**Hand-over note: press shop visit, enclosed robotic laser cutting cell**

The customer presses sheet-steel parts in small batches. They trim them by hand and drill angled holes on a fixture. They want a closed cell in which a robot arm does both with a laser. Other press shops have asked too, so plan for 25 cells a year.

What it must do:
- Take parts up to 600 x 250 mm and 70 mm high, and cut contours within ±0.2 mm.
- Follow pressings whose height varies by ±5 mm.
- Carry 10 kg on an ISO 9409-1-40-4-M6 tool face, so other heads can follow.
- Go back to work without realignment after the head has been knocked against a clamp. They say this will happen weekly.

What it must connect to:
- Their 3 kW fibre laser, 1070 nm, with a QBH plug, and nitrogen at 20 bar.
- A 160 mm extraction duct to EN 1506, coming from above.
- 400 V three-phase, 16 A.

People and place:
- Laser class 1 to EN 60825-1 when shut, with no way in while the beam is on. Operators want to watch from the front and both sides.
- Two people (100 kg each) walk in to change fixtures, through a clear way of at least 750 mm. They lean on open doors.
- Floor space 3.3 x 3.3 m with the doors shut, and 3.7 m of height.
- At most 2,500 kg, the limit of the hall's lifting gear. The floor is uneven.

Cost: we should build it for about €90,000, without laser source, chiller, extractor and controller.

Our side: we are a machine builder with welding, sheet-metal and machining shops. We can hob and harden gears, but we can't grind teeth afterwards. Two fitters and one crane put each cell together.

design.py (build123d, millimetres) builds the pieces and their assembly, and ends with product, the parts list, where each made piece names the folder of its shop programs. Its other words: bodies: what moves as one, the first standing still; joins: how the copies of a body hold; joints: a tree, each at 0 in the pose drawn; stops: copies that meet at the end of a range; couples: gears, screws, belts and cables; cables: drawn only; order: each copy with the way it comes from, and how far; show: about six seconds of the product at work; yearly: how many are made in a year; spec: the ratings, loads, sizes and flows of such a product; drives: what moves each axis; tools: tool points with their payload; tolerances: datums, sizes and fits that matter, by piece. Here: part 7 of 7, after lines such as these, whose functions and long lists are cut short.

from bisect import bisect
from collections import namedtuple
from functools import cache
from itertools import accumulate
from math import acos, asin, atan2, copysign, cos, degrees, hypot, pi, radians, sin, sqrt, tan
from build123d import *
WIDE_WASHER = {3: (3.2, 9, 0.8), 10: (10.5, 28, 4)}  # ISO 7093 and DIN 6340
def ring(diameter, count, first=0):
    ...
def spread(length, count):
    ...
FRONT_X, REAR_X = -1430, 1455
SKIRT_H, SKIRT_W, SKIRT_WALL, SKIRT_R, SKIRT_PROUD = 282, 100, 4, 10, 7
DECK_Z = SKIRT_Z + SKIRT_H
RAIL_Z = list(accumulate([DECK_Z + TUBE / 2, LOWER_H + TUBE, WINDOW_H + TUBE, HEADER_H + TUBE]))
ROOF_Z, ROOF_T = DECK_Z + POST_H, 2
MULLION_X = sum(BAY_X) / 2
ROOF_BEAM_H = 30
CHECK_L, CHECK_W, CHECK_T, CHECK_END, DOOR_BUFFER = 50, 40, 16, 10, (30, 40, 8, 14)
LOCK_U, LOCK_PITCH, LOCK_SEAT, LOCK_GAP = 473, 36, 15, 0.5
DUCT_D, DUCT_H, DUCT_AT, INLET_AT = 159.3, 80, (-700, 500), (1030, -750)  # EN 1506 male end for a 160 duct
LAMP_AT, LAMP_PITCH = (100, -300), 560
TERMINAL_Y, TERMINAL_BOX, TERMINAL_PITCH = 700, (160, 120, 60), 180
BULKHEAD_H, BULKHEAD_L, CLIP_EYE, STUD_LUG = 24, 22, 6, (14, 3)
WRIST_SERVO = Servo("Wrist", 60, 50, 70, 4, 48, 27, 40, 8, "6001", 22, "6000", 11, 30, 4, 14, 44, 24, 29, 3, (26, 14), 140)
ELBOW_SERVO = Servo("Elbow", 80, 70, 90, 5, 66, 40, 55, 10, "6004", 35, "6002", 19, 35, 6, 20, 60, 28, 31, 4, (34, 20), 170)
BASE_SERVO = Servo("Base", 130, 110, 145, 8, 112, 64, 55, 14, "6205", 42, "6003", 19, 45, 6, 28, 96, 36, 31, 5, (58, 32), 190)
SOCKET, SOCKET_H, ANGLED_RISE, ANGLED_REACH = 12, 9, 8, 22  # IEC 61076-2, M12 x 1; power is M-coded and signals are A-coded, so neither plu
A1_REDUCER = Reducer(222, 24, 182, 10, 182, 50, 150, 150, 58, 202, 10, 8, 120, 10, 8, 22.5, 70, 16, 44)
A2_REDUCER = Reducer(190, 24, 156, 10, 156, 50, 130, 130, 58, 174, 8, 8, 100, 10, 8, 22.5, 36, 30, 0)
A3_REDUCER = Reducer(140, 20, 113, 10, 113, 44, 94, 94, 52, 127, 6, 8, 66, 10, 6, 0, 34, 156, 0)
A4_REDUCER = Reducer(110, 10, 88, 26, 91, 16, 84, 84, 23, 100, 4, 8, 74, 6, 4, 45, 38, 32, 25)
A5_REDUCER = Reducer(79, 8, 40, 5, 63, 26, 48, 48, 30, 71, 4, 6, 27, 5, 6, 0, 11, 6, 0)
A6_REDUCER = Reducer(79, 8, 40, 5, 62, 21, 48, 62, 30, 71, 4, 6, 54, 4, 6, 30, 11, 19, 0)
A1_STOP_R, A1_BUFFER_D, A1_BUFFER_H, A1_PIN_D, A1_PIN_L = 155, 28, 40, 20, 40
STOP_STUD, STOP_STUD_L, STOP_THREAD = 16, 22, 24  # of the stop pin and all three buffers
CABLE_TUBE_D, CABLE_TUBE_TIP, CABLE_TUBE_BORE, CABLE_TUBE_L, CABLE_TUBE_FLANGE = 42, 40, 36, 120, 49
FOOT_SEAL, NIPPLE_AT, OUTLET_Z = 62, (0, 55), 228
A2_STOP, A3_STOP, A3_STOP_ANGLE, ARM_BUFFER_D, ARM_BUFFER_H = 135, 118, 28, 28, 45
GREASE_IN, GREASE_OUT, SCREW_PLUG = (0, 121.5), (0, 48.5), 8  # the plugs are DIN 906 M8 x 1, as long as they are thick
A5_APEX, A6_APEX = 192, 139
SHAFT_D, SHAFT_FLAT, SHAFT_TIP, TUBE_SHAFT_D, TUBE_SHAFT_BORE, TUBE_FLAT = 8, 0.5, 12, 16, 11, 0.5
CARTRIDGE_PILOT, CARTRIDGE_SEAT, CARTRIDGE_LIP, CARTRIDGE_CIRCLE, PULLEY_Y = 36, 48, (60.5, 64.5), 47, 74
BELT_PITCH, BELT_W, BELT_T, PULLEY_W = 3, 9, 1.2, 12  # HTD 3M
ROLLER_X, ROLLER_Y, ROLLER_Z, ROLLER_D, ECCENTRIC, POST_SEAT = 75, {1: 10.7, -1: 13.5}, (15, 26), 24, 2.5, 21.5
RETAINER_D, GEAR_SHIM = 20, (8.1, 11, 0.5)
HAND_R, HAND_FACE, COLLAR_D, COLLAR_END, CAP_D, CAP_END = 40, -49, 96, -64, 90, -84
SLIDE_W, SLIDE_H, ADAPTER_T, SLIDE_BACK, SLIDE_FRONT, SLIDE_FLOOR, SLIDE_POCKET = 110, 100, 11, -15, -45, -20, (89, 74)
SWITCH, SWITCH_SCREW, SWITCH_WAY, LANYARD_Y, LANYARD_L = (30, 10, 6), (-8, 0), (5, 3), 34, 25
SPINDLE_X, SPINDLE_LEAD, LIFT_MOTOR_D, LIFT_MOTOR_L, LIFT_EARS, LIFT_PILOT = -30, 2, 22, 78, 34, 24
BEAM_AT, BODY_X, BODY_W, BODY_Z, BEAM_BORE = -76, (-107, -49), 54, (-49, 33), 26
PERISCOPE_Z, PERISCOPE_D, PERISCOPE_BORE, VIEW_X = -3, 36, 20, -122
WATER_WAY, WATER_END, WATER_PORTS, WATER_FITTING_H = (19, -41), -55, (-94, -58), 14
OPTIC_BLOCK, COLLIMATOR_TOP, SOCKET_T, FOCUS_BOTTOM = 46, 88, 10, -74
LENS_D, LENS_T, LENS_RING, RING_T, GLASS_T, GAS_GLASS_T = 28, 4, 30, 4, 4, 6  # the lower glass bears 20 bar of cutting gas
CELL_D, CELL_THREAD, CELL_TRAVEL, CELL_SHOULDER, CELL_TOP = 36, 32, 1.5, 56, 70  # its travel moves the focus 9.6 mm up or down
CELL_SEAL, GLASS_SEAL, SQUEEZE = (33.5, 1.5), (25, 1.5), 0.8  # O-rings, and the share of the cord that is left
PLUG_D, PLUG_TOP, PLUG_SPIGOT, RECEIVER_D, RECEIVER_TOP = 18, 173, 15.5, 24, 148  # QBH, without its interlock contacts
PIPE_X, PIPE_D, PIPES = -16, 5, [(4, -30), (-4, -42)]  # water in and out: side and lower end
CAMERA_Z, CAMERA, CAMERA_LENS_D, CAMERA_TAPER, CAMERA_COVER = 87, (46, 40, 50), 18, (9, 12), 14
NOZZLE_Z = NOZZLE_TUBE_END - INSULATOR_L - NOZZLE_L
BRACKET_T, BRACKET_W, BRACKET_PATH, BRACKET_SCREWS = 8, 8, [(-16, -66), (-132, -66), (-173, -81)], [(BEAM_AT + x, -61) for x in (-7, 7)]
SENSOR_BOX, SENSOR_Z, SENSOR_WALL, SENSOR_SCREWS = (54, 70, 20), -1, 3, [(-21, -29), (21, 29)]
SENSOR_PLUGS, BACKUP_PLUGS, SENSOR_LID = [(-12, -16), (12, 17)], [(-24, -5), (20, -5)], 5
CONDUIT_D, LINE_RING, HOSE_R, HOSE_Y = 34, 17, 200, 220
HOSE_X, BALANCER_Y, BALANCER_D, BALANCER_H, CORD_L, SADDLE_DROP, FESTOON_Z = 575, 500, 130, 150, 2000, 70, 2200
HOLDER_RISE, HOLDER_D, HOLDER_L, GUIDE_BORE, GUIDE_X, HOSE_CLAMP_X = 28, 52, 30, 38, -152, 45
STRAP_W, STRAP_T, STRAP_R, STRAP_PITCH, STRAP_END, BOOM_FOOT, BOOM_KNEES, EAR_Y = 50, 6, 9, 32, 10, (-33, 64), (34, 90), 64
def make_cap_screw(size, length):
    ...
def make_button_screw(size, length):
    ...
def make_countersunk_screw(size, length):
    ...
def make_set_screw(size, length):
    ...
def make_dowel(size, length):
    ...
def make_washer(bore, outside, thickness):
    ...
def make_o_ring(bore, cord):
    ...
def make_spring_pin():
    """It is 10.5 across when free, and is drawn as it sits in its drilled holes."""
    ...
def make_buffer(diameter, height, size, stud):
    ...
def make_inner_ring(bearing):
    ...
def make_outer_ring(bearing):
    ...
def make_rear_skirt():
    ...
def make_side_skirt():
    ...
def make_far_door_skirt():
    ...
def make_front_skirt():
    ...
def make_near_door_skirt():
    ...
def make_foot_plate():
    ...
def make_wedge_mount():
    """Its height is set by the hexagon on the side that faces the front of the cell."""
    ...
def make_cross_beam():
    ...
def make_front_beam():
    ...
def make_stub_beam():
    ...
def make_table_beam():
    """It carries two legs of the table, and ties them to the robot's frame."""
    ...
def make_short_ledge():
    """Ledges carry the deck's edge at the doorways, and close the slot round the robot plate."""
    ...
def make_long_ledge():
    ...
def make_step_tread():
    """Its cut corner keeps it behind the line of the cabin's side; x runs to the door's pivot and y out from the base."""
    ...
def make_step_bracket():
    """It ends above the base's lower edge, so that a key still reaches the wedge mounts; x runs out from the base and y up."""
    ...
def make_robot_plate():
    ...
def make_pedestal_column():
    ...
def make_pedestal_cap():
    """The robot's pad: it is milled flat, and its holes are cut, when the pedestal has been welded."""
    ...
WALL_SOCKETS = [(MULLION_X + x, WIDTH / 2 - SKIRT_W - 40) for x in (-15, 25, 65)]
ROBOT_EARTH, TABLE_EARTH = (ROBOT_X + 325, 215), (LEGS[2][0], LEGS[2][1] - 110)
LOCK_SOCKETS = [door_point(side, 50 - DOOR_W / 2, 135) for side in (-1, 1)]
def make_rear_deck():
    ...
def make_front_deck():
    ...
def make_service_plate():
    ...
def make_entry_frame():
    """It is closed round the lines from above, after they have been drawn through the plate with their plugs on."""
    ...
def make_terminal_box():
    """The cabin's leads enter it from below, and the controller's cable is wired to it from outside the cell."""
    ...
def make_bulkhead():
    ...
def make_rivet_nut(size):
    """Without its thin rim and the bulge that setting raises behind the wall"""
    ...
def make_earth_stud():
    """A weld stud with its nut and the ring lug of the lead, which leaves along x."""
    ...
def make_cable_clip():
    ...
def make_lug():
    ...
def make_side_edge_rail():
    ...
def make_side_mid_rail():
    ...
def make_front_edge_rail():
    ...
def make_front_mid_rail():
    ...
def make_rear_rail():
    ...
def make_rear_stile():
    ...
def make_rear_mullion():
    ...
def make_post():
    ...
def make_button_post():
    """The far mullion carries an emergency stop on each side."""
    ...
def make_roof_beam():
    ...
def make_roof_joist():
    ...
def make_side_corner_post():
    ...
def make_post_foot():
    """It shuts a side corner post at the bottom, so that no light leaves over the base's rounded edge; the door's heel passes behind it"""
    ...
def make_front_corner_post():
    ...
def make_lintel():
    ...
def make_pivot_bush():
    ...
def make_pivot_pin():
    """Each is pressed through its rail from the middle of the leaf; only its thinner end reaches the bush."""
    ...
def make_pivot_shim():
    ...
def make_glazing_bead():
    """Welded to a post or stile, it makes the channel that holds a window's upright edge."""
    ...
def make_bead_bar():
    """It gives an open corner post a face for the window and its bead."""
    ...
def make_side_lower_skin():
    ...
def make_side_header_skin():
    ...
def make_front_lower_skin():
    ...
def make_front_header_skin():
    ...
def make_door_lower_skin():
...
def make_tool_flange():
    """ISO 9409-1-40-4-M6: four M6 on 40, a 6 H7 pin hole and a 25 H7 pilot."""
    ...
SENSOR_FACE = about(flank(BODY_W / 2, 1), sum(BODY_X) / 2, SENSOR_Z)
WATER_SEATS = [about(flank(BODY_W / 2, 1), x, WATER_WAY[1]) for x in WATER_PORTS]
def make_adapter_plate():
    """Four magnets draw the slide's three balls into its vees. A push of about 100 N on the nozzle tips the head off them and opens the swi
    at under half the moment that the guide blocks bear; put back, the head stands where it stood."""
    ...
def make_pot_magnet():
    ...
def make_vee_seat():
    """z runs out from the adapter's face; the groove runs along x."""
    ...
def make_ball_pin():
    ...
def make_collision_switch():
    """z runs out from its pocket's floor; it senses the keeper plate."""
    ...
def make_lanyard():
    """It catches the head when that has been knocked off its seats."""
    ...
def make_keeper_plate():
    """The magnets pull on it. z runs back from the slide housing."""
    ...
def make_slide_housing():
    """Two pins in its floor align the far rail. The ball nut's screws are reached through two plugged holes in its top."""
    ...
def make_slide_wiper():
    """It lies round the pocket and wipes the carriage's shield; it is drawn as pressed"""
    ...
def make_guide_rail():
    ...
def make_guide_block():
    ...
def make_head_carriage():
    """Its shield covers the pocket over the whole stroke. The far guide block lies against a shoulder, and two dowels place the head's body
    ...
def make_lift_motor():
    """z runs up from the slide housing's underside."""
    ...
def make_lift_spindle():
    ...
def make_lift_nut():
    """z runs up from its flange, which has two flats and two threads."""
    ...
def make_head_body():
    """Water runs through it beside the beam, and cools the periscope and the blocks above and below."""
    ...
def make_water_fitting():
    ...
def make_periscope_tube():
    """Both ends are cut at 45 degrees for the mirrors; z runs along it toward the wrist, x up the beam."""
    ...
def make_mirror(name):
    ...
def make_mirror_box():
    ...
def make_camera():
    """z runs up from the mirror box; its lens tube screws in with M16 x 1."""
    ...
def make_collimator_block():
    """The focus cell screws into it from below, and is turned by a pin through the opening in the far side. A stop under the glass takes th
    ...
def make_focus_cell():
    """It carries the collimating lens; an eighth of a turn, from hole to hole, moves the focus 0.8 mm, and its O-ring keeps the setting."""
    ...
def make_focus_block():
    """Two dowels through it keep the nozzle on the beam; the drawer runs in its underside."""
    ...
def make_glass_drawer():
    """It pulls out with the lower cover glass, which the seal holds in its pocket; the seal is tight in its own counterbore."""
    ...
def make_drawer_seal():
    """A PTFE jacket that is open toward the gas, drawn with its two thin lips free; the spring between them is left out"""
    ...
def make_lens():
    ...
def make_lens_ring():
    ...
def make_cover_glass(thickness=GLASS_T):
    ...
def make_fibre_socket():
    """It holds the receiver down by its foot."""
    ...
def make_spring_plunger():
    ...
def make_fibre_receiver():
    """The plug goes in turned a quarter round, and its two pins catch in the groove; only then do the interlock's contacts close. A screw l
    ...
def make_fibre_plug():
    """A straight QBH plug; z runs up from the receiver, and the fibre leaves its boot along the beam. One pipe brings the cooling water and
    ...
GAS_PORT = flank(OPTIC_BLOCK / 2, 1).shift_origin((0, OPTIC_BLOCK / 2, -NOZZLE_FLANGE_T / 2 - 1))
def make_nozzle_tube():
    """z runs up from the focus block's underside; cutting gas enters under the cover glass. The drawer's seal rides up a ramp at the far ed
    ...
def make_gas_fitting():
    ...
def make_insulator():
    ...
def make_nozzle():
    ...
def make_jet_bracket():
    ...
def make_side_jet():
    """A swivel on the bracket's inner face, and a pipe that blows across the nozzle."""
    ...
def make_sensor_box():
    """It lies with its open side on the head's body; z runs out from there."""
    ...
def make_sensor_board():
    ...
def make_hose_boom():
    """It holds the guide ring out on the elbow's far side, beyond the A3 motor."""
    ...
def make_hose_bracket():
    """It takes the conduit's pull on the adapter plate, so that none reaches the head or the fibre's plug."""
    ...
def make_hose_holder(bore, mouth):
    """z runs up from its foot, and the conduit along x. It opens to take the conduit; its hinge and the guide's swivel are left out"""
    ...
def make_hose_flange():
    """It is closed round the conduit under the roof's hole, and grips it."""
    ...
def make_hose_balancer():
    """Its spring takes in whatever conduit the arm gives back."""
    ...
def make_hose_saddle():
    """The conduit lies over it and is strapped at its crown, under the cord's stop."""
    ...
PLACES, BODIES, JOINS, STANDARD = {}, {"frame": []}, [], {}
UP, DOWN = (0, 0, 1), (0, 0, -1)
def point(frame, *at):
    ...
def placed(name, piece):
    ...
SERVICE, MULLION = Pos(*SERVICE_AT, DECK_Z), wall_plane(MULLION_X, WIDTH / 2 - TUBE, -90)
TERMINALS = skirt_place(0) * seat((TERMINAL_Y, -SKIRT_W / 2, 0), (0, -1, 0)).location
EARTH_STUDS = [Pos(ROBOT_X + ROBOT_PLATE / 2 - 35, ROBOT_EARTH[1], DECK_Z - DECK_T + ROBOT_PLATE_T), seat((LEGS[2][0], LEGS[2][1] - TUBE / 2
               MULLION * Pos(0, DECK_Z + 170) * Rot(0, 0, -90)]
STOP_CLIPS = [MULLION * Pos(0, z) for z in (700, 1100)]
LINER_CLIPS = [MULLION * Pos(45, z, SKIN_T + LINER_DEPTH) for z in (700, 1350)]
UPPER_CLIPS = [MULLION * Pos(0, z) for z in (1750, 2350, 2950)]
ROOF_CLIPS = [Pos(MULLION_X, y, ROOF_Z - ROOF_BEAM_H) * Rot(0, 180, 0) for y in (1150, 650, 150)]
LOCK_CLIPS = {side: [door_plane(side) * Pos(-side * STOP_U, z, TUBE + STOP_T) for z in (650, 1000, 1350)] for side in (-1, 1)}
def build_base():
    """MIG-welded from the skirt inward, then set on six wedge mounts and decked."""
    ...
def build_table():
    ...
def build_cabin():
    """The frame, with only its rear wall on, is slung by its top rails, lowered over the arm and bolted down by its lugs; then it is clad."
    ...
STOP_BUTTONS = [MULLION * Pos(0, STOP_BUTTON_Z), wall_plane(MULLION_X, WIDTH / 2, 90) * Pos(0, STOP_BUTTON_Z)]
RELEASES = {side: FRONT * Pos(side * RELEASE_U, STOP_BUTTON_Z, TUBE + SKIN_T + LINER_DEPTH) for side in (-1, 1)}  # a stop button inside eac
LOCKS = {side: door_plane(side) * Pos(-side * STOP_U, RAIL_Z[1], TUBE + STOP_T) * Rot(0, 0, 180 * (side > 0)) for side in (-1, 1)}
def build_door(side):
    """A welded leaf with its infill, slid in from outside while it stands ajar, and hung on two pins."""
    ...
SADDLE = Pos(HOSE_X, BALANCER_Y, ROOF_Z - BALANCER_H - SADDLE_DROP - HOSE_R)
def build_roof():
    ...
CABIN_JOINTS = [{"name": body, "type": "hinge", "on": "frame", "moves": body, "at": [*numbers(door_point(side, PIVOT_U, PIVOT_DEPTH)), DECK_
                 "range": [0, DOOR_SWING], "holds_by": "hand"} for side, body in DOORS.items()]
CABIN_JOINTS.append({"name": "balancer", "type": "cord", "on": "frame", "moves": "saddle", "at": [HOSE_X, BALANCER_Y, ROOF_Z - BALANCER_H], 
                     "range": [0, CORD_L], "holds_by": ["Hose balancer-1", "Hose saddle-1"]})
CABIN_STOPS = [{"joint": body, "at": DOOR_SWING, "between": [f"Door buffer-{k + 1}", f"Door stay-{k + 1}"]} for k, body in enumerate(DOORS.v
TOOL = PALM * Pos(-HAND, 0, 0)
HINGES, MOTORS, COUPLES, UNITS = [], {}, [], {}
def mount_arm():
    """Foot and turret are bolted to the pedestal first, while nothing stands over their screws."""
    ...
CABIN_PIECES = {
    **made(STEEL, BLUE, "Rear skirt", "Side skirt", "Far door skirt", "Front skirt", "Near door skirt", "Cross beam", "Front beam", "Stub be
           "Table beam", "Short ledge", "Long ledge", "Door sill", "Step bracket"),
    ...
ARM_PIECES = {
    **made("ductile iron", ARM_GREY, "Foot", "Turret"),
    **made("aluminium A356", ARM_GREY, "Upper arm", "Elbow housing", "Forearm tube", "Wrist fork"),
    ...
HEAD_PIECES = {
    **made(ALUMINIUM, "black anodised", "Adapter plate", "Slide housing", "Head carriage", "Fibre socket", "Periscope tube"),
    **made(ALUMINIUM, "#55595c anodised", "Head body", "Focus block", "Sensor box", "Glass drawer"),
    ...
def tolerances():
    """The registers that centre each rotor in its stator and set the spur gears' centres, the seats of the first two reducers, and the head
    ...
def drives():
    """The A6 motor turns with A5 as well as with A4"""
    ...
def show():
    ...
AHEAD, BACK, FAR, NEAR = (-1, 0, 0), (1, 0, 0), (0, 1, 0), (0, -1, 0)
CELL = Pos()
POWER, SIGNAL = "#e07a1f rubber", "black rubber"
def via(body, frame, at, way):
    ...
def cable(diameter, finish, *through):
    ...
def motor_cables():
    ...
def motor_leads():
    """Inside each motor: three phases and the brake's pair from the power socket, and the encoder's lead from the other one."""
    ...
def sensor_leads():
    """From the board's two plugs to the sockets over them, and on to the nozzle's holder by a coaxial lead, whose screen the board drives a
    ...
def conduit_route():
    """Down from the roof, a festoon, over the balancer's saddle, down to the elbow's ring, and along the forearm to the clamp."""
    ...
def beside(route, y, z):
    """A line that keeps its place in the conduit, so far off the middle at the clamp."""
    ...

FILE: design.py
def dress_pack():
    """All lines run in one conduit. Past the clamp nothing pulls on them, and the fibre rises in arcs of over 100 mm radius to its plug"""
    def to(x, y, z, body="head"):
        return [via(body, TOOL, (0.8 * x - 10, (y + HOSE_Y) / 2, 0.8 * z), (x / 400, -1, z / 300)), via(body, TOOL, (x, y, z), NEAR)]

    route, r, (cold, warm) = conduit_route(), HOSE_Y / 2, ("#2f62c4 plastic", "#c8231e plastic")
    pipes = [(BEAM_AT + PIPE_X, y + PIPE_D / 2, RECEIVER_TOP + end + 3) for y, end in PIPES]
    ports = [point(plane.location, 0, 0, WATER_FITTING_H) for plane in WATER_SEATS]
    fibre = [via("head", TOOL, (BEAM_AT, HOSE_Y, z), UP) for z in (LINE_RING / 2 + HOSE_CLAMP_X - HOLDER_L / 2 - BEAM_AT, PLUG_TOP)]
    groove = SWITCH_WAY[1] / 2 - ADAPTER_T
    lines = [(7, "#e3c21c rubber", [*fibre, via("head", TOOL, (BEAM_AT, r, PLUG_TOP + r), NEAR), via("head", TOOL, (BEAM_AT, 0, PLUG_TOP), DOWN)]), (6, cold, to(*pipes[0])),
             (3, SIGNAL, [*to(groove, EAR_Y + STRAP_END, 0, "flange"), via("flange", TOOL, (groove, SWITCH[0] / 2, 0), NEAR)]), (5, SIGNAL, to(SPINDLE_X, LIFT_MOTOR_D / 2, -SLIDE_H / 2 - 20, "flange")),
             (6, warm, to(*ports[1])), (6, SIGNAL, to(BRACKET_PATH[2][0], 6, BRACKET_PATH[2][1])),
             (5, SIGNAL, to(*point(SENSOR_FACE.location, *SENSOR_PLUGS[0], SENSOR_BOX[2] + SOCKET_H))), (4, SIGNAL, to(VIEW_X, CAMERA[1] / 2, CAMERA_Z + 20))]
    gas = cable(8, cold, *route, *to(BEAM_AT, OPTIC_BLOCK / 2 + 16, FOCUS_BOTTOM + GAS_PORT.origin.Z))
    jumper = cable(6, cold, via("head", TOOL, pipes[1], FAR), via("head", TOOL, (pipes[1][0] - 8, 90, 30), DOWN), via("head", TOOL, ports[0], NEAR))
    cord = cable(2.5, "steel", via("frame", SADDLE, (0, 0, HOSE_R + SADDLE_DROP), DOWN), via("saddle", SADDLE, (0, 0, HOSE_R + SADDLE_DROP - 20), DOWN))
    return [cable(CONDUIT_D, "black plastic", *route), gas, *[cable(d, finish, *beside(route, *lane), *end) for (d, finish, end), lane in zip(lines, ring(LINE_RING, len(lines), 90))], jumper, cord]


def cabin_cables():
    socket = lambda at: via("frame", CELL, (*at, DECK_Z + BULKHEAD_H), UP)
    through = lambda clips, way: [via("frame", clip, (0, 0, CLIP_EYE), way) for clip in clips]
    stops = cable(6, SIGNAL, socket(WALL_SOCKETS[0]), *through(STOP_CLIPS, FAR), via("frame", STOP_BUTTONS[0], (0, -54, 12), FAR))
    link = cable(6, SIGNAL, via("frame", STOP_BUTTONS[0], (0, 0, 0), DOWN), via("frame", STOP_BUTTONS[1], (0, 0, 0), UP))
    lamp = cable(6, SIGNAL, socket(WALL_SOCKETS[1]), *through(LINER_CLIPS, FAR), via("frame", MULLION, (22, RAIL_Z[1] + 20, 28), (-0.4, 1, 0)), *through(UPPER_CLIPS, FAR), *through(ROOF_CLIPS, NEAR),
                 via("frame", CELL, (MULLION_X, LAMP_AT[1] + 100, ROOF_Z - ROOF_BEAM_H - CLIP_EYE), NEAR), via("frame", CELL, (LAMP_AT[0] + LAMP_PITCH / 2 + 40, LAMP_AT[1], ROOF_Z - 34), AHEAD))
    locks = [cable(6, SIGNAL, socket(at), *through(LOCK_CLIPS[side], FAR), via("frame", LOCKS[side], (0, (LOCK_PITCH / 2 + 9) * side, 8), (0, -side, 0))) for at, side in zip(LOCK_SOCKETS, (-1, 1))]
    earths = [cable(4, "#8fbf2a plastic", socket(at), via("frame", stud, (50, 0, 14), (-1, 0, -0.4)), via("frame", stud, (STUD_LUG[0], 0, STUD_LUG[1]), AHEAD)) for at, stud in zip((ROBOT_EARTH, TABLE_EARTH, WALL_SOCKETS[2]), EARTH_STUDS)]
    releases = [cable(6, SIGNAL, via("frame", RELEASES[side], (0, 54, 12), FAR), via("frame", LOCKS[side], (0, (LOCK_PITCH / 2 + 9) * side, 20), (0, -side, 0))) for side in (-1, 1)]
    return [stops, link, lamp, *locks, *releases, *earths]


def floor_leads():
    """From the deck's glands along the floor and under the rear tube to the terminal box; they are laid before the decks are screwed down."""
    glands, leads = [LOCK_SOCKETS[0], ROBOT_EARTH, TABLE_EARTH, LOCK_SOCKETS[1], *WALL_SOCKETS], []
    for (x, y), u, diameter in zip(glands, spread(120, len(glands)), (6, 4, 4, 6, 6, 6, 4)):
        leads.append(cable(diameter, SIGNAL, via("frame", CELL, (x, y, DECK_Z - BULKHEAD_L), DOWN), via("frame", CELL, (x, y, 120), DOWN), via("frame", CELL, (x + 100, y + copysign(40, TERMINAL_Y - y), 12), (1, copysign(0.6, TERMINAL_Y - y), 0)),
                           via("frame", CELL, (REAR_X - 60, TERMINAL_Y + u, 12), BACK), via("frame", TERMINALS, (u, -TERMINAL_BOX[1] / 2, TERMINAL_BOX[2] / 2), FAR)))
    return leads


ORDER = [*build_base(), *build_table(), *mount_arm(), *build_cabin(), *build_door(-1), *build_door(1), *build_roof()]

if __name__ == "__main__":
    assembly = Compound(children=[
        *placed("Rear skirt", make_rear_skirt()),  # Rear skirt
        *placed("Side skirt", make_side_skirt()),  # Side skirt
        *placed("Far door skirt", make_far_door_skirt()),  # Far door skirt
        *placed("Front skirt", make_front_skirt()),  # Front skirt
        *placed("Near door skirt", make_near_door_skirt()),  # Near door skirt
        *placed("Cross beam", make_cross_beam()),  # Cross beam
        *placed("Front beam", make_front_beam()),  # Front beam
        *placed("Stub beam", make_stub_beam()),  # Stub beam
        *placed("Robot plate", make_robot_plate()),  # Robot plate
        *placed("Pedestal column", make_pedestal_column()),  # Pedestal column
        *placed("Pedestal cap", make_pedestal_cap()),  # Pedestal cap
        *placed("Foot plate", make_foot_plate()),  # Foot plate
        *placed("Wedge mount", make_wedge_mount()),  # Wedge mount
        *placed("Cap screw M12x30", make_cap_screw(12, 30)),  # Cap screw M12x30
        *placed("Door check", make_door_check()),  # Door check
        *placed("Pivot bush", make_pivot_bush()),  # Pivot bush
        *placed("Earth stud", make_earth_stud()),  # Earth stud
        *placed("Rivet nut M10", make_rivet_nut(10)),  # Rivet nut M10
        *placed("Rear deck", make_rear_deck()),  # Rear deck
        *placed("Button screw M5x10", make_button_screw(5, 10)),  # Button screw M5x10
        *placed("Front deck", make_front_deck()),  # Front deck
        *placed("Service plate", make_service_plate()),  # Service plate
        *placed("Button screw M5x8", make_button_screw(5, 8)),  # Button screw M5x8
        *placed("Bulkhead connector", make_bulkhead()),  # Bulkhead connector
        *placed("Table top", make_table_top()),  # Table top
        *placed("Table leg", make_table_leg()),  # Table leg
        *placed("Long apron", make_long_apron()),  # Long apron
        *placed("Short apron", make_short_apron()),  # Short apron
        *placed("Tray runner", make_tray_runner()),  # Tray runner
        *placed("Lug", make_lug()),  # Lug
        *placed("Scrap tray", make_scrap_tray()),  # Scrap tray
        *placed("Cap screw M10x30", make_cap_screw(10, 30)),  # Cap screw M10x30
        *placed("Workpiece", make_workpiece()),  # Workpiece
        *placed("Strap clamp", make_strap_clamp()),  # Strap clamp
        *placed("Cap screw M8x25", make_cap_screw(8, 25)),  # Cap screw M8x25
        *placed("Dowel 12x30", make_dowel(12, 30)),  # Dowel 12x30
        *placed("Diamond pin", make_diamond_pin()),  # Diamond pin
        *placed("Turret", make_turret()),  # Turret
        *placed("A1 reducer case", make_reducer_case(A1_REDUCER)),  # A1 reducer case
        *placed("A1 reducer output", make_reducer_output(A1_REDUCER)),  # A1 reducer output
        *placed("A1 reducer input", make_reducer_input(A1_REDUCER)),  # A1 reducer input
        *placed("Turret wheel", make_turret_wheel()),  # Turret wheel
        *placed("Cap screw M5x20", make_cap_screw(5, 20)),  # Cap screw M5x20
        *placed("Cap screw M10x40", make_cap_screw(10, 40)),  # Cap screw M10x40
        *placed("Stop pin", make_stop_pin()),  # Stop pin
        *placed("Tube seal", make_lip_seal(CABLE_TUBE_TIP, FOOT_SEAL)),  # Tube seal
        *placed("Foot", make_foot()),  # Foot
        *placed("Turret buffer", make_buffer(A1_BUFFER_D, A1_BUFFER_H, STOP_STUD, STOP_STUD_L)),  # Turret buffer
        *placed("Cap screw M10x35", make_cap_screw(10, 35)),  # Cap screw M10x35
        *placed("Cable tube", make_cable_tube()),  # Cable tube
        *placed("Grease nipple", make_grease_nipple()),  # Grease nipple
        *placed("Turret pinion", make_turret_pinion()),  # Turret pinion
        *placed("Base front shield", make_base_front_shield()),  # Base front shield
        *placed("Base stator housing", make_base_stator_housing()),  # Base stator housing
        *placed("Base rear shield", make_base_rear_shield()),  # Base rear shield
        *placed("Base encoder cap", make_base_encoder_cap()),  # Base encoder cap
        *placed("Base stator", make_stator(BASE_SERVO)),  # Base stator
        *placed("Base brake", make_brake(BASE_SERVO)),  # Base brake
        *placed("Base encoder", make_encoder(BASE_SERVO)),  # Base encoder
        *placed("Base shaft seal", make_shaft_seal(BASE_SERVO)),  # Base shaft seal
        *placed("Base rotor shaft", make_base_rotor_shaft()),  # Base rotor shaft
        *placed("Base magnet rotor", make_magnet_rotor(BASE_SERVO)),  # Base magnet rotor
        *placed("Base key", make_key(BASE_SERVO)),  # Base key
        *placed("Base brake disc", make_brake_disc(BASE_SERVO)),  # Base brake disc
        *placed("Base code disc", make_code_disc(BASE_SERVO)),  # Base code disc
        *placed("Bearing 6205 inner ring", make_inner_ring("6205")),  # Bearing 6205 inner ring
        *placed("Bearing 6205 outer ring", make_outer_ring("6205")),  # Bearing 6205 outer ring
        *placed("Bearing 6003 inner ring", make_inner_ring("6003")),  # Bearing 6003 inner ring
        *placed("Bearing 6003 outer ring", make_outer_ring("6003")),  # Bearing 6003 outer ring
        *placed("Cap screw M3x16", make_cap_screw(3, 16)),  # Cap screw M3x16
        *placed("Cap screw M3x8", make_cap_screw(3, 8)),  # Cap screw M3x8
        *placed("Set screw M3x3", make_set_screw(3, 3)),  # Set screw M3x3
        *placed("Tie screw M5x190", make_cap_screw(5, 190)),  # Tie screw M5x190
        *placed("Motor socket", make_socket("Motor socket")),  # Motor socket
        *placed("Set screw M5x8", make_set_screw(5, 8)),  # Set screw M5x8
        *placed("Connector plate", make_connector_plate()),  # Connector plate
        *placed("Board post", make_board_post()),  # Board post
        *placed("Backup board", make_backup_board()),  # Backup board
        *placed("Cap screw M3x5", make_cap_screw(3, 5)),  # Cap screw M3x5
        *placed("A2 reducer case", make_reducer_case(A2_REDUCER)),  # A2 reducer case
        *placed("A2 reducer output", make_reducer_output(A2_REDUCER)),  # A2 reducer output
        *placed("A2 reducer input", make_reducer_input(A2_REDUCER, BASE_SERVO)),  # A2 reducer input
        *placed("Upper arm", make_upper_arm()),  # Upper arm
        *placed("Cable grommet", make_cable_grommet()),  # Cable grommet
        *placed("Cap screw M8x40", make_cap_screw(8, 40)),  # Cap screw M8x40
        *placed("Arm buffer", make_buffer(ARM_BUFFER_D, ARM_BUFFER_H, STOP_STUD, STOP_STUD_L)),  # Arm buffer
        *placed("Hub cover", make_hub_cover()),  # Hub cover
        *placed("Button screw M4x10", make_button_screw(4, 10)),  # Button screw M4x10
        *placed("Elbow housing", make_elbow_housing()),  # Elbow housing
        *placed("A3 reducer case", make_reducer_case(A3_REDUCER)),  # A3 reducer case
        *placed("A3 reducer output", make_reducer_output(A3_REDUCER)),  # A3 reducer output
        *placed("A3 reducer input", make_reducer_input(A3_REDUCER, ELBOW_SERVO)),  # A3 reducer input
        *placed("Cap screw M6x30", make_cap_screw(6, 30)),  # Cap screw M6x30
        *placed("Elbow front shield", make_elbow_front_shield()),  # Elbow front shield
        *placed("Elbow stator housing", make_elbow_stator_housing()),  # Elbow stator housing

        *placed("Elbow rear shield", make_elbow_rear_shield()),  # Elbow rear shield
        *placed("Elbow encoder cap", make_elbow_encoder_cap()),  # Elbow encoder cap
        *placed("Elbow stator", make_stator(ELBOW_SERVO)),  # Elbow stator
        *placed("Elbow brake", make_brake(ELBOW_SERVO)),  # Elbow brake
        *placed("Elbow encoder", make_encoder(ELBOW_SERVO)),  # Elbow encoder
        *placed("Elbow shaft seal", make_shaft_seal(ELBOW_SERVO)),  # Elbow shaft seal
        *placed("Elbow rotor shaft", make_elbow_rotor_shaft()),  # Elbow rotor shaft
        *placed("Elbow magnet rotor", make_magnet_rotor(ELBOW_SERVO)),  # Elbow magnet rotor
        *placed("Elbow key", make_key(ELBOW_SERVO)),  # Elbow key
        *placed("Elbow brake disc", make_brake_disc(ELBOW_SERVO)),  # Elbow brake disc
        *placed("Elbow code disc", make_code_disc(ELBOW_SERVO)),  # Elbow code disc
        *placed("Bearing 6004 inner ring", make_inner_ring("6004")),  # Bearing 6004 inner ring
        *placed("Bearing 6004 outer ring", make_outer_ring("6004")),  # Bearing 6004 outer ring
        *placed("Bearing 6002 inner ring", make_inner_ring("6002")),  # Bearing 6002 inner ring
        *placed("Bearing 6002 outer ring", make_outer_ring("6002")),  # Bearing 6002 outer ring
        *placed("Tie screw M4x170", make_cap_screw(4, 170)),  # Tie screw M4x170
        *placed("Hose clamp", make_hose_holder(CONDUIT_D, 1)),  # Hose clamp
        *placed("Elbow hatch", make_elbow_hatch()),  # Elbow hatch
        *placed("Cap screw M4x10", make_cap_screw(4, 10)),  # Cap screw M4x10
        *placed("A4 reducer case", make_reducer_case(A4_REDUCER)),  # A4 reducer case
        *placed("A4 reducer output", make_reducer_output(A4_REDUCER)),  # A4 reducer output
        *placed("A4 reducer input", make_reducer_input(A4_REDUCER)),  # A4 reducer input
        *placed("Cap screw M4x18", make_cap_screw(4, 18)),  # Cap screw M4x18
        *placed("Roll wheel", make_roll_wheel()),  # Roll wheel
        *placed("Bearing 6805 inner ring", make_inner_ring("6805")),  # Bearing 6805 inner ring
        *placed("Bearing 6805 outer ring", make_outer_ring("6805")),  # Bearing 6805 outer ring
        *placed("Forearm tube", make_forearm_tube()),  # Forearm tube
        *placed("Tube shaft", make_tube_shaft()),  # Tube shaft
        *placed("Dowel 4x26", make_dowel(4, 26)),  # Dowel 4x26
        *placed("Cap screw M6x22", make_cap_screw(6, 22)),  # Cap screw M6x22
        *placed("Shaft bush", make_shaft_bush()),  # Shaft bush
        *placed("Bearing 6802 inner ring", make_inner_ring("6802")),  # Bearing 6802 inner ring
        *placed("Bearing 6802 outer ring", make_outer_ring("6802")),  # Bearing 6802 outer ring
        *placed("Tube mitre gear", make_mitre_gear(*TUBE_GEAR)),  # Tube mitre gear
        *placed("Set screw M4x5", make_set_screw(4, 5)),  # Set screw M4x5
        *placed("Wrist fork", make_wrist_fork()),  # Wrist fork
        *placed("Inner shaft", make_inner_shaft()),  # Inner shaft
        *placed("Mitre gear", make_mitre_gear()),  # Mitre gear
        *placed("Set screw M4x6", make_set_screw(4, 6)),  # Set screw M4x6
        *placed("Bearing retainer", make_bearing_retainer()),  # Bearing retainer
        *placed("Bearing 698 inner ring", make_inner_ring("698")),  # Bearing 698 inner ring
        *placed("Bearing 698 outer ring", make_outer_ring("698")),  # Bearing 698 outer ring
        *placed("Hand", make_hand()),  # Hand
        *placed("Wrist pulley", make_wrist_pulley(PULLEYS["wrist"])),  # Wrist pulley
        *placed("A5 reducer case", make_reducer_case(A5_REDUCER)),  # A5 reducer case
        *placed("A5 reducer output", make_reducer_output(A5_REDUCER)),  # A5 reducer output
        *placed("A5 reducer input", make_reducer_input(A5_REDUCER, reach=PULLEY_Y + PULLEY_W + 0.5 - A5_SEAT)),  # A5 reducer input
        *placed("Cap screw M5x16", make_cap_screw(5, 16)),  # Cap screw M5x16
        *placed("A6 reducer case", make_reducer_case(A6_REDUCER)),  # A6 reducer case
        *placed("A6 reducer output", make_reducer_output(A6_REDUCER)),  # A6 reducer output
        *placed("A6 reducer input", make_reducer_input(A6_REDUCER, reach=-HAND_FACE - SHAFT_TIP)),  # A6 reducer input
        *placed("Wrist cap", make_wrist_cap()),  # Wrist cap
        *placed("Cap screw M4x20", make_cap_screw(4, 20)),  # Cap screw M4x20
        *placed("Tool flange", make_tool_flange()),  # Tool flange
        *placed("Cap screw M4x12", make_cap_screw(4, 12)),  # Cap screw M4x12
        *placed("Gear cartridge", make_gear_cartridge()),  # Gear cartridge
        *placed("Cross shaft", make_cross_shaft()),  # Cross shaft
        *placed("Bearing 6811 inner ring", make_inner_ring("6811")),  # Bearing 6811 inner ring
        *placed("Bearing 6811 outer ring", make_outer_ring("6811")),  # Bearing 6811 outer ring
        *placed("Hand pulley", make_wrist_pulley(PULLEYS["hand"])),  # Hand pulley
        *placed("Cap screw M4x25", make_cap_screw(4, 25)),  # Cap screw M4x25
        *placed("Bend belt", make_belt(PULLEYS["wrist"], PULLEYS["wrist"], A5_APEX, ROLLER_Y[1])),  # Bend belt
        *placed("Tensioner post", make_tensioner_post()),  # Tensioner post
        *placed("Tensioner roller", make_tensioner_roller()),  # Tensioner roller
        *placed("Cap screw M5x30", make_cap_screw(5, 30)),  # Cap screw M5x30
        *placed("Wrist cover", make_wrist_cover()),  # Wrist cover
        *placed("Cap screw M4x14", make_cap_screw(4, 14)),  # Cap screw M4x14
        *placed("Flange belt", make_belt(PULLEYS["hand"], PULLEYS["wrist"], A6_APEX, ROLLER_Y[-1])),  # Flange belt
        *placed("Roll pinion", make_roll_pinion()),  # Roll pinion
        *placed("Dowel 5x16", make_dowel(5, 16)),  # Dowel 5x16
        *placed("Motor plate", make_motor_plate()),  # Motor plate
        *placed("Wrist front shield", make_wrist_front_shield()),  # Wrist front shield
        *placed("Wrist stator housing", make_wrist_stator_housing()),  # Wrist stator housing
        *placed("Wrist rear shield", make_wrist_rear_shield()),  # Wrist rear shield
        *placed("Wrist encoder cap", make_wrist_encoder_cap()),  # Wrist encoder cap
        *placed("Wrist stator", make_stator(WRIST_SERVO)),  # Wrist stator
        *placed("Wrist brake", make_brake(WRIST_SERVO)),  # Wrist brake
        *placed("Wrist encoder", make_encoder(WRIST_SERVO)),  # Wrist encoder
        *placed("Wrist shaft seal", make_shaft_seal(WRIST_SERVO)),  # Wrist shaft seal
        *placed("Wrist rotor shaft", make_wrist_rotor_shaft()),  # Wrist rotor shaft
        *placed("Wrist magnet rotor", make_magnet_rotor(WRIST_SERVO)),  # Wrist magnet rotor
        *placed("Wrist key", make_key(WRIST_SERVO)),  # Wrist key
        *placed("Wrist brake disc", make_brake_disc(WRIST_SERVO)),  # Wrist brake disc
        *placed("Wrist code disc", make_code_disc(WRIST_SERVO)),  # Wrist code disc
        *placed("Bearing 6001 inner ring", make_inner_ring("6001")),  # Bearing 6001 inner ring
        *placed("Bearing 6001 outer ring", make_outer_ring("6001")),  # Bearing 6001 outer ring
        *placed("Bearing 6000 inner ring", make_inner_ring("6000")),  # Bearing 6000 inner ring
        *placed("Bearing 6000 outer ring", make_outer_ring("6000")),  # Bearing 6000 outer ring
        *placed("Tie screw M3x140", make_cap_screw(3, 140)),  # Tie screw M3x140
        *placed("Angled socket", make_angled_socket()),  # Angled socket
        *placed("Cap screw M4x16", make_cap_screw(4, 16)),  # Cap screw M4x16
        *placed("Coupling", make_coupling()),  # Coupling
        *placed("Encoder plug", make_encoder_plug()),  # Encoder plug
        *placed("Cap screw M16x45", make_cap_screw(16, 45)),  # Cap screw M16x45
        *placed("Dowel 6x16", make_dowel(6, 16)),  # Dowel 6x16
        *placed("Adapter plate", make_adapter_plate()),  # Adapter plate
        *placed("Cap screw M6x14", make_cap_screw(6, 14)),  # Cap screw M6x14
        *placed("Lift motor", make_lift_motor()),  # Lift motor
        *placed("Lift spindle", make_lift_spindle()),  # Lift spindle
        *placed("Lift nut", make_lift_nut()),  # Lift nut
        *placed("Slide housing", make_slide_housing()),  # Slide housing
        *placed("Guide rail", make_guide_rail()),  # Guide rail
        *placed("Guide block", make_guide_block()),  # Guide block
        *placed("Head carriage", make_head_carriage()),  # Head carriage
        *placed("Cap screw M3x10", make_cap_screw(3, 10)),  # Cap screw M3x10
        *placed("Periscope tube", make_periscope_tube()),  # Periscope tube
        *placed("Dichroic mirror", make_mirror("Dichroic mirror")),  # Dichroic mirror
        *placed("Camera mirror", make_mirror("Camera mirror")),  # Camera mirror
        *placed("Head body", make_head_body()),  # Head body
        *placed("Set screw M4x8", make_set_screw(4, 8)),  # Set screw M4x8
        *placed("Mirror box", make_mirror_box()),  # Mirror box
        *placed("Cap screw M4x80", make_cap_screw(4, 80)),  # Cap screw M4x80
        *placed("Camera", make_camera()),  # Camera
        *placed("Collimator block", make_collimator_block()),  # Collimator block
        *placed("Collimating lens", make_lens()),  # Collimating lens
        *placed("Lens ring", make_lens_ring()),  # Lens ring
        *placed("Cover glass", make_cover_glass()),  # Cover glass
        *placed("Drawer glass", make_cover_glass(GAS_GLASS_T)),  # Drawer glass
        *placed("Fibre socket", make_fibre_socket()),  # Fibre socket
        *placed("Spring plunger", make_spring_plunger()),  # Spring plunger
        *placed("Cap screw M3x65", make_cap_screw(3, 65)),  # Cap screw M3x65
        *placed("Fibre plug", make_fibre_plug()),  # Fibre plug
        *placed("Set screw M4x12", make_set_screw(4, 12)),  # Set screw M4x12
        *placed("Focus block", make_focus_block()),  # Focus block
        *placed("Focusing lens", make_lens()),  # Focusing lens
        *placed("Nozzle tube", make_nozzle_tube()),  # Nozzle tube
        *placed("Gas fitting", make_gas_fitting()),  # Gas fitting
        *placed("Insulator", make_insulator()),  # Insulator
        *placed("Nozzle", make_nozzle()),  # Nozzle
        *placed("Sensor box", make_sensor_box()),  # Sensor box
        *placed("Sensor board", make_sensor_board()),  # Sensor board
        *placed("Jet bracket", make_jet_bracket()),  # Jet bracket
        *placed("Side jet", make_side_jet()),  # Side jet
        *placed("Cap screw M3x12", make_cap_screw(3, 12)),  # Cap screw M3x12
        *placed("Cap screw M3x20", make_cap_screw(3, 20)),  # Cap screw M3x20
        *placed("Rear stile", make_rear_stile()),  # Rear stile
        *placed("Rear rail", make_rear_rail()),  # Rear rail
        *placed("Rear mullion", make_rear_mullion()),  # Rear mullion
        *placed("Post", make_post()),  # Post
        *placed("Side edge rail", make_side_edge_rail()),  # Side edge rail
        *placed("Side mid rail", make_side_mid_rail()),  # Side mid rail
        *placed("Button post", make_button_post()),  # Button post
        *placed("Side corner post", make_side_corner_post()),  # Side corner post
        *placed("Post foot", make_post_foot()),  # Post foot
        *placed("Lintel", make_lintel()),  # Lintel
        *placed("Front corner post", make_front_corner_post()),  # Front corner post
        *placed("Door stop", make_door_stop()),  # Door stop
        *placed("Front edge rail", make_front_edge_rail()),  # Front edge rail
        *placed("Front mid rail", make_front_mid_rail()),  # Front mid rail
        *placed("Roof beam", make_roof_beam()),  # Roof beam
        *placed("Roof joist", make_roof_joist()),  # Roof joist
        *placed("Rivet nut M5", make_rivet_nut(5)),  # Rivet nut M5
        *placed("Front lower liner", make_front_lower_liner()),  # Front lower liner
        *placed("Front lower skin", make_front_lower_skin()),  # Front lower skin
        *placed("Button screw M5x12", make_button_screw(5, 12)),  # Button screw M5x12
        *placed("Front header liner", make_front_header_liner()),  # Front header liner
        *placed("Front header skin", make_front_header_skin()),  # Front header skin
        *placed("Front window", make_front_window()),  # Front window
        *placed("Front strip", make_front_strip()),  # Front strip
        *placed("Button screw M5x20", make_button_screw(5, 20)),  # Button screw M5x20
        *placed("Small pane", make_small_pane()),  # Small pane
        *placed("Pane frame", make_pane_frame()),  # Pane frame
        *placed("Button screw M5x16", make_button_screw(5, 16)),  # Button screw M5x16
        *placed("Side lower liner", make_side_lower_liner()),  # Side lower liner
        *placed("Side lower skin", make_side_lower_skin()),  # Side lower skin
        *placed("Side header liner", make_side_header_liner()),  # Side header liner
        *placed("Side header skin", make_side_header_skin()),  # Side header skin
        *placed("Side window", make_side_window()),  # Side window
        *placed("Side strip", make_side_strip()),  # Side strip
        *placed("Rear skin", make_rear_skin()),  # Rear skin
        *placed("Emergency stop", make_stop_button()),  # Emergency stop
        *placed("Cap screw M5x25", make_cap_screw(5, 25)),  # Cap screw M5x25
        *placed("Guard lock", make_guard_lock()),  # Guard lock
        *placed("Cable clip", make_cable_clip()),  # Cable clip
        *placed("Pivot stile", make_pivot_stile()),  # Pivot stile
        *placed("Latch stile", make_latch_stile()),  # Latch stile
        *placed("Door edge rail", make_door_edge_rail()),  # Door edge rail
        *placed("Door mid rail", make_door_mid_rail()),  # Door mid rail
        *placed("Light lap", make_light_lap()),  # Light lap
        *placed("Target bar", make_target_bar()),  # Target bar
        *placed("Door lower liner", make_door_lower_liner()),  # Door lower liner
        *placed("Door lower skin", make_door_lower_skin()),  # Door lower skin
        *placed("Door header liner", make_door_header_liner()),  # Door header liner
        *placed("Door header skin", make_door_header_skin()),  # Door header skin
        *placed("Door window", make_door_window()),  # Door window
        *placed("Door strip", make_door_strip()),  # Door strip
        *placed("Lock target", make_lock_target()),  # Lock target
        *placed("Pivot pin", make_pivot_pin()),  # Pivot pin
        *placed("Pivot shim", make_pivot_shim()),  # Pivot shim
        *placed("Near roof", make_near_roof()),  # Near roof
        *placed("Lamp", make_lamp()),  # Lamp
        *placed("Far roof", make_far_roof()),  # Far roof
        *placed("Fume spigot", make_fume_spigot()),  # Fume spigot
        *placed("Table beam", make_table_beam()),  # Table beam
        *placed("Short ledge", make_short_ledge()),  # Short ledge
        *placed("Long ledge", make_long_ledge()),  # Long ledge
        *placed("Door sill", make_door_sill()),  # Door sill
        *placed("Step tread", make_step_tread()),  # Step tread
        *placed("Step bracket", make_step_bracket()),  # Step bracket
        *placed("Side pane skin", make_side_pane_skin()),  # Side pane skin
        *placed("Side pane liner", make_side_pane_liner()),  # Side pane liner
        *placed("Head lap", make_head_lap()),  # Head lap
        *placed("Glazing bead", make_glazing_bead()),  # Glazing bead
        *placed("Bead bar", make_bead_bar()),  # Bead bar
        *placed("Light trap", make_light_trap()),  # Light trap
        *placed("Entry frame", make_entry_frame()),  # Entry frame
        *placed("Terminal box", make_terminal_box()),  # Terminal box
        *placed("Sill felt", make_door_felt("Sill felt")),  # Sill felt
        *placed("Head felt", make_door_felt("Head felt")),  # Head felt
        *placed("Wide washer M3", make_washer(*WIDE_WASHER[3])),  # Wide washer M3
        *placed("Wide washer M10", make_washer(*WIDE_WASHER[10])),  # Wide washer M10
        *placed("Power socket", make_power_socket()),  # Power socket
        *placed("Power connector", make_power_connector()),  # Power connector
        *placed("Hose boom", make_hose_boom()),  # Hose boom
        *placed("Bend wheel", make_bend_wheel()),  # Bend wheel
        *placed("Bend pinion", make_bend_pinion()),  # Bend pinion
        *placed("Gear shim", make_washer(*GEAR_SHIM)),  # Gear shim
        *placed("Base wave spring", make_wave_spring(BASE_SERVO)),  # Base wave spring
        *placed("Elbow wave spring", make_wave_spring(ELBOW_SERVO)),  # Elbow wave spring
        *placed("Wrist wave spring", make_wave_spring(WRIST_SERVO)),  # Wrist wave spring
        *placed("Focus cell", make_focus_cell()),  # Focus cell
        *placed("Glass drawer", make_glass_drawer()),  # Glass drawer
        *placed("Fibre receiver", make_fibre_receiver()),  # Fibre receiver
        *placed("Glass seal", make_o_ring(*GLASS_SEAL)),  # Glass seal
        *placed("Cell seal", make_o_ring(*CELL_SEAL)),  # Cell seal
        *placed("Drawer seal", make_drawer_seal()),  # Drawer seal
        *placed("Button screw M3x6", make_button_screw(3, 6)),  # Button screw M3x6
        *placed("Button screw M5x14", make_button_screw(5, 14)),  # Button screw M5x14
        *placed("Cap screw M3x45", make_cap_screw(3, 45)),  # Cap screw M3x45
        *placed("Dowel 3x35", make_dowel(3, 35)),  # Dowel 3x35
        *placed("Spring pin", make_spring_pin()),  # Spring pin
        *placed("Signal socket", make_socket("Signal socket")),  # Signal socket
        *placed("Coaxial socket", make_socket("Coaxial socket")),  # Coaxial socket
        *placed("Relief valve", make_relief_valve()),  # Relief valve
        *placed("Screw plug", make_set_screw(SCREW_PLUG, SCREW_PLUG)),  # Screw plug
        *placed("Pinion pin", make_pinion_pin()),  # Pinion pin
        *placed("Door stay", make_door_stay()),  # Door stay
        *placed("Door buffer", make_buffer(*DOOR_BUFFER)),  # Door buffer
        *placed("Cap screw M5x40", make_cap_screw(5, 40)),  # Cap screw M5x40
        *placed("Hose guide", make_hose_holder(GUIDE_BORE, 4)),  # Hose guide
        *placed("Hose bracket", make_hose_bracket()),  # Hose bracket
        *placed("Hose flange", make_hose_flange()),  # Hose flange
        *placed("Hose balancer", make_hose_balancer()),  # Hose balancer
        *placed("Hose saddle", make_hose_saddle()),  # Hose saddle
        *placed("Pot magnet", make_pot_magnet()),  # Pot magnet
        *placed("Vee seat", make_vee_seat()),  # Vee seat
        *placed("Ball pin", make_ball_pin()),  # Ball pin
        *placed("Collision switch", make_collision_switch()),  # Collision switch
        *placed("Lanyard", make_lanyard()),  # Lanyard
        *placed("Keeper plate", make_keeper_plate()),  # Keeper plate
        *placed("Slide wiper", make_slide_wiper()),  # Slide wiper
        *placed("Water fitting", make_water_fitting()),  # Water fitting
        *placed("Dowel 3x6", make_dowel(3, 6)),  # Dowel 3x6
        *placed("Dowel 4x16", make_dowel(4, 16)),  # Dowel 4x16
        *placed("Countersunk screw M3x10", make_countersunk_screw(3, 10)),  # Countersunk screw M3x10
        *placed("Cap screw M6x16", make_cap_screw(6, 16)),  # Cap screw M6x16
    ])

product = {
    "name": "Enclosed robotic laser cutting cell",
    "yearly": 25,
    "pieces": {**CABIN_PIECES, **ARM_PIECES, **HEAD_PIECES, **{name: {"bought": size} for name, size in STANDARD.items()}},
    "bodies": BODIES,
    # Screws of the arm are class 12.9. They and the head's are set with thread locker, and cabin screws with a locking patch.
    # Covers, hatches and reducer flanges lie on liquid gasket, and the seams of deck and roof are caulked with black sealant.
    "joins": JOINS,
    # The ranges are the arm's own. In the cell the controller's safe zone monitor (PL d) keeps the head off walls, table and arm, and A4 and A6 together within half a turn each way for the dress pack.
    "joints": HINGES + CABIN_JOINTS,
    "stops": CABIN_STOPS + [{"joint": "focus", "at": way * 360 * CELL_TRAVEL, "between": ["Focus cell-1", name]} for way, name in ((-1, "Head body-1"), (1, "Collimator block-1"))],
    "couples": COUPLES,
    "drives": drives(),
    "tools": [{"on": "Tool flange-1", "at": point(TOOL, 0, 0, 0), "payload_kg": 10}],
    # Controller, operator's desk, laser source, chiller, extractor and gas console stand outside. The arm's two trunks pass uncut under the rear tube and up through the
    #   split entry frame, and the head's lines come in through the roof; the cabin's own leads end in the terminal box on the rear tube.
    # Rail 400 V 3~ 16 A, from the controller's six servo amplifiers: 22 mm trunk (1.5 mm2 phases, 0.75 mm2 brake pairs), power connector (16 A a pole), then
    #   8 mm cables to the A1 and A2 motors (4.5 A, 14 A peak, M23 for 28 A) and the A3 motor (2.3 A, 7 A peak, M12 for 8 A), and 6 mm cables to the A4, A5 and A6 motors (0.7 A, 2.1 A peak).
    # Rail 24 V 10 A, from the controller's supply: six brakes (0.3 to 0.8 A, a brake output each, a pair in each motor cable), the height
    #   motor with its brake (1.7 A, 5 A peak, its own amplifier, 5 mm cable), camera (4 mm), sensor board (5 mm, to two counter inputs), collision switch (3 mm), lamp and guard locks (6 mm).
    # Rail 5 V 1.5 A, from the amplifiers: six encoders, signal connector, 12 mm trunk, 5 mm cables; the backup board keeps their turns (3 mm leads).
    # The four stop buttons and the desk's, both guard locks, the head's collision switch, the zone monitor and the extractor's flow switch go to the safety relay, which cuts the amplifiers' torque,
    #   the laser's enable and the gas, and is reset at the desk. The fibre's sheath carries the laser's interlock loop, which the receiver's contacts close.
    # Each rail has its fuse or breaker in the controller. Each motor cable has an earth core, on its socket's shell, whose thread is left bare; pedestal, table and cabin have a lead and a stud each (4 mm).
    # Fibre (7 mm), cutting gas (8 mm), jet air and cooling water out and back (6 mm) run in the dress pack's conduit; the water, 2 l/min, passes the fibre's plug and then the head's body.
    "cables": motor_cables() + motor_leads() + sensor_leads() + dress_pack() + cabin_cables() + floor_leads(),
    "tolerances": tolerances(),
    "order": ORDER,
    "show": show(),
    "spec": {"grams": 2140000, "size": [REAR_X - FRONT_X + SKIRT_PROUD + TERMINAL_BOX[2], None, ROOF_Z + ROOF_T + DUCT_H], "volts": 400, "watts": 4400,
             "flows": [{"of": "nitrogen", "bar": 20, "in": point(TOOL * Pos(BEAM_AT, 0, FOCUS_BOTTOM) * GAS_PORT.location, 0, 0, 3), "out": point(TOOL, BEAM_AT, 0, NOZZLE_Z + 1), "bore": 2}]},
}
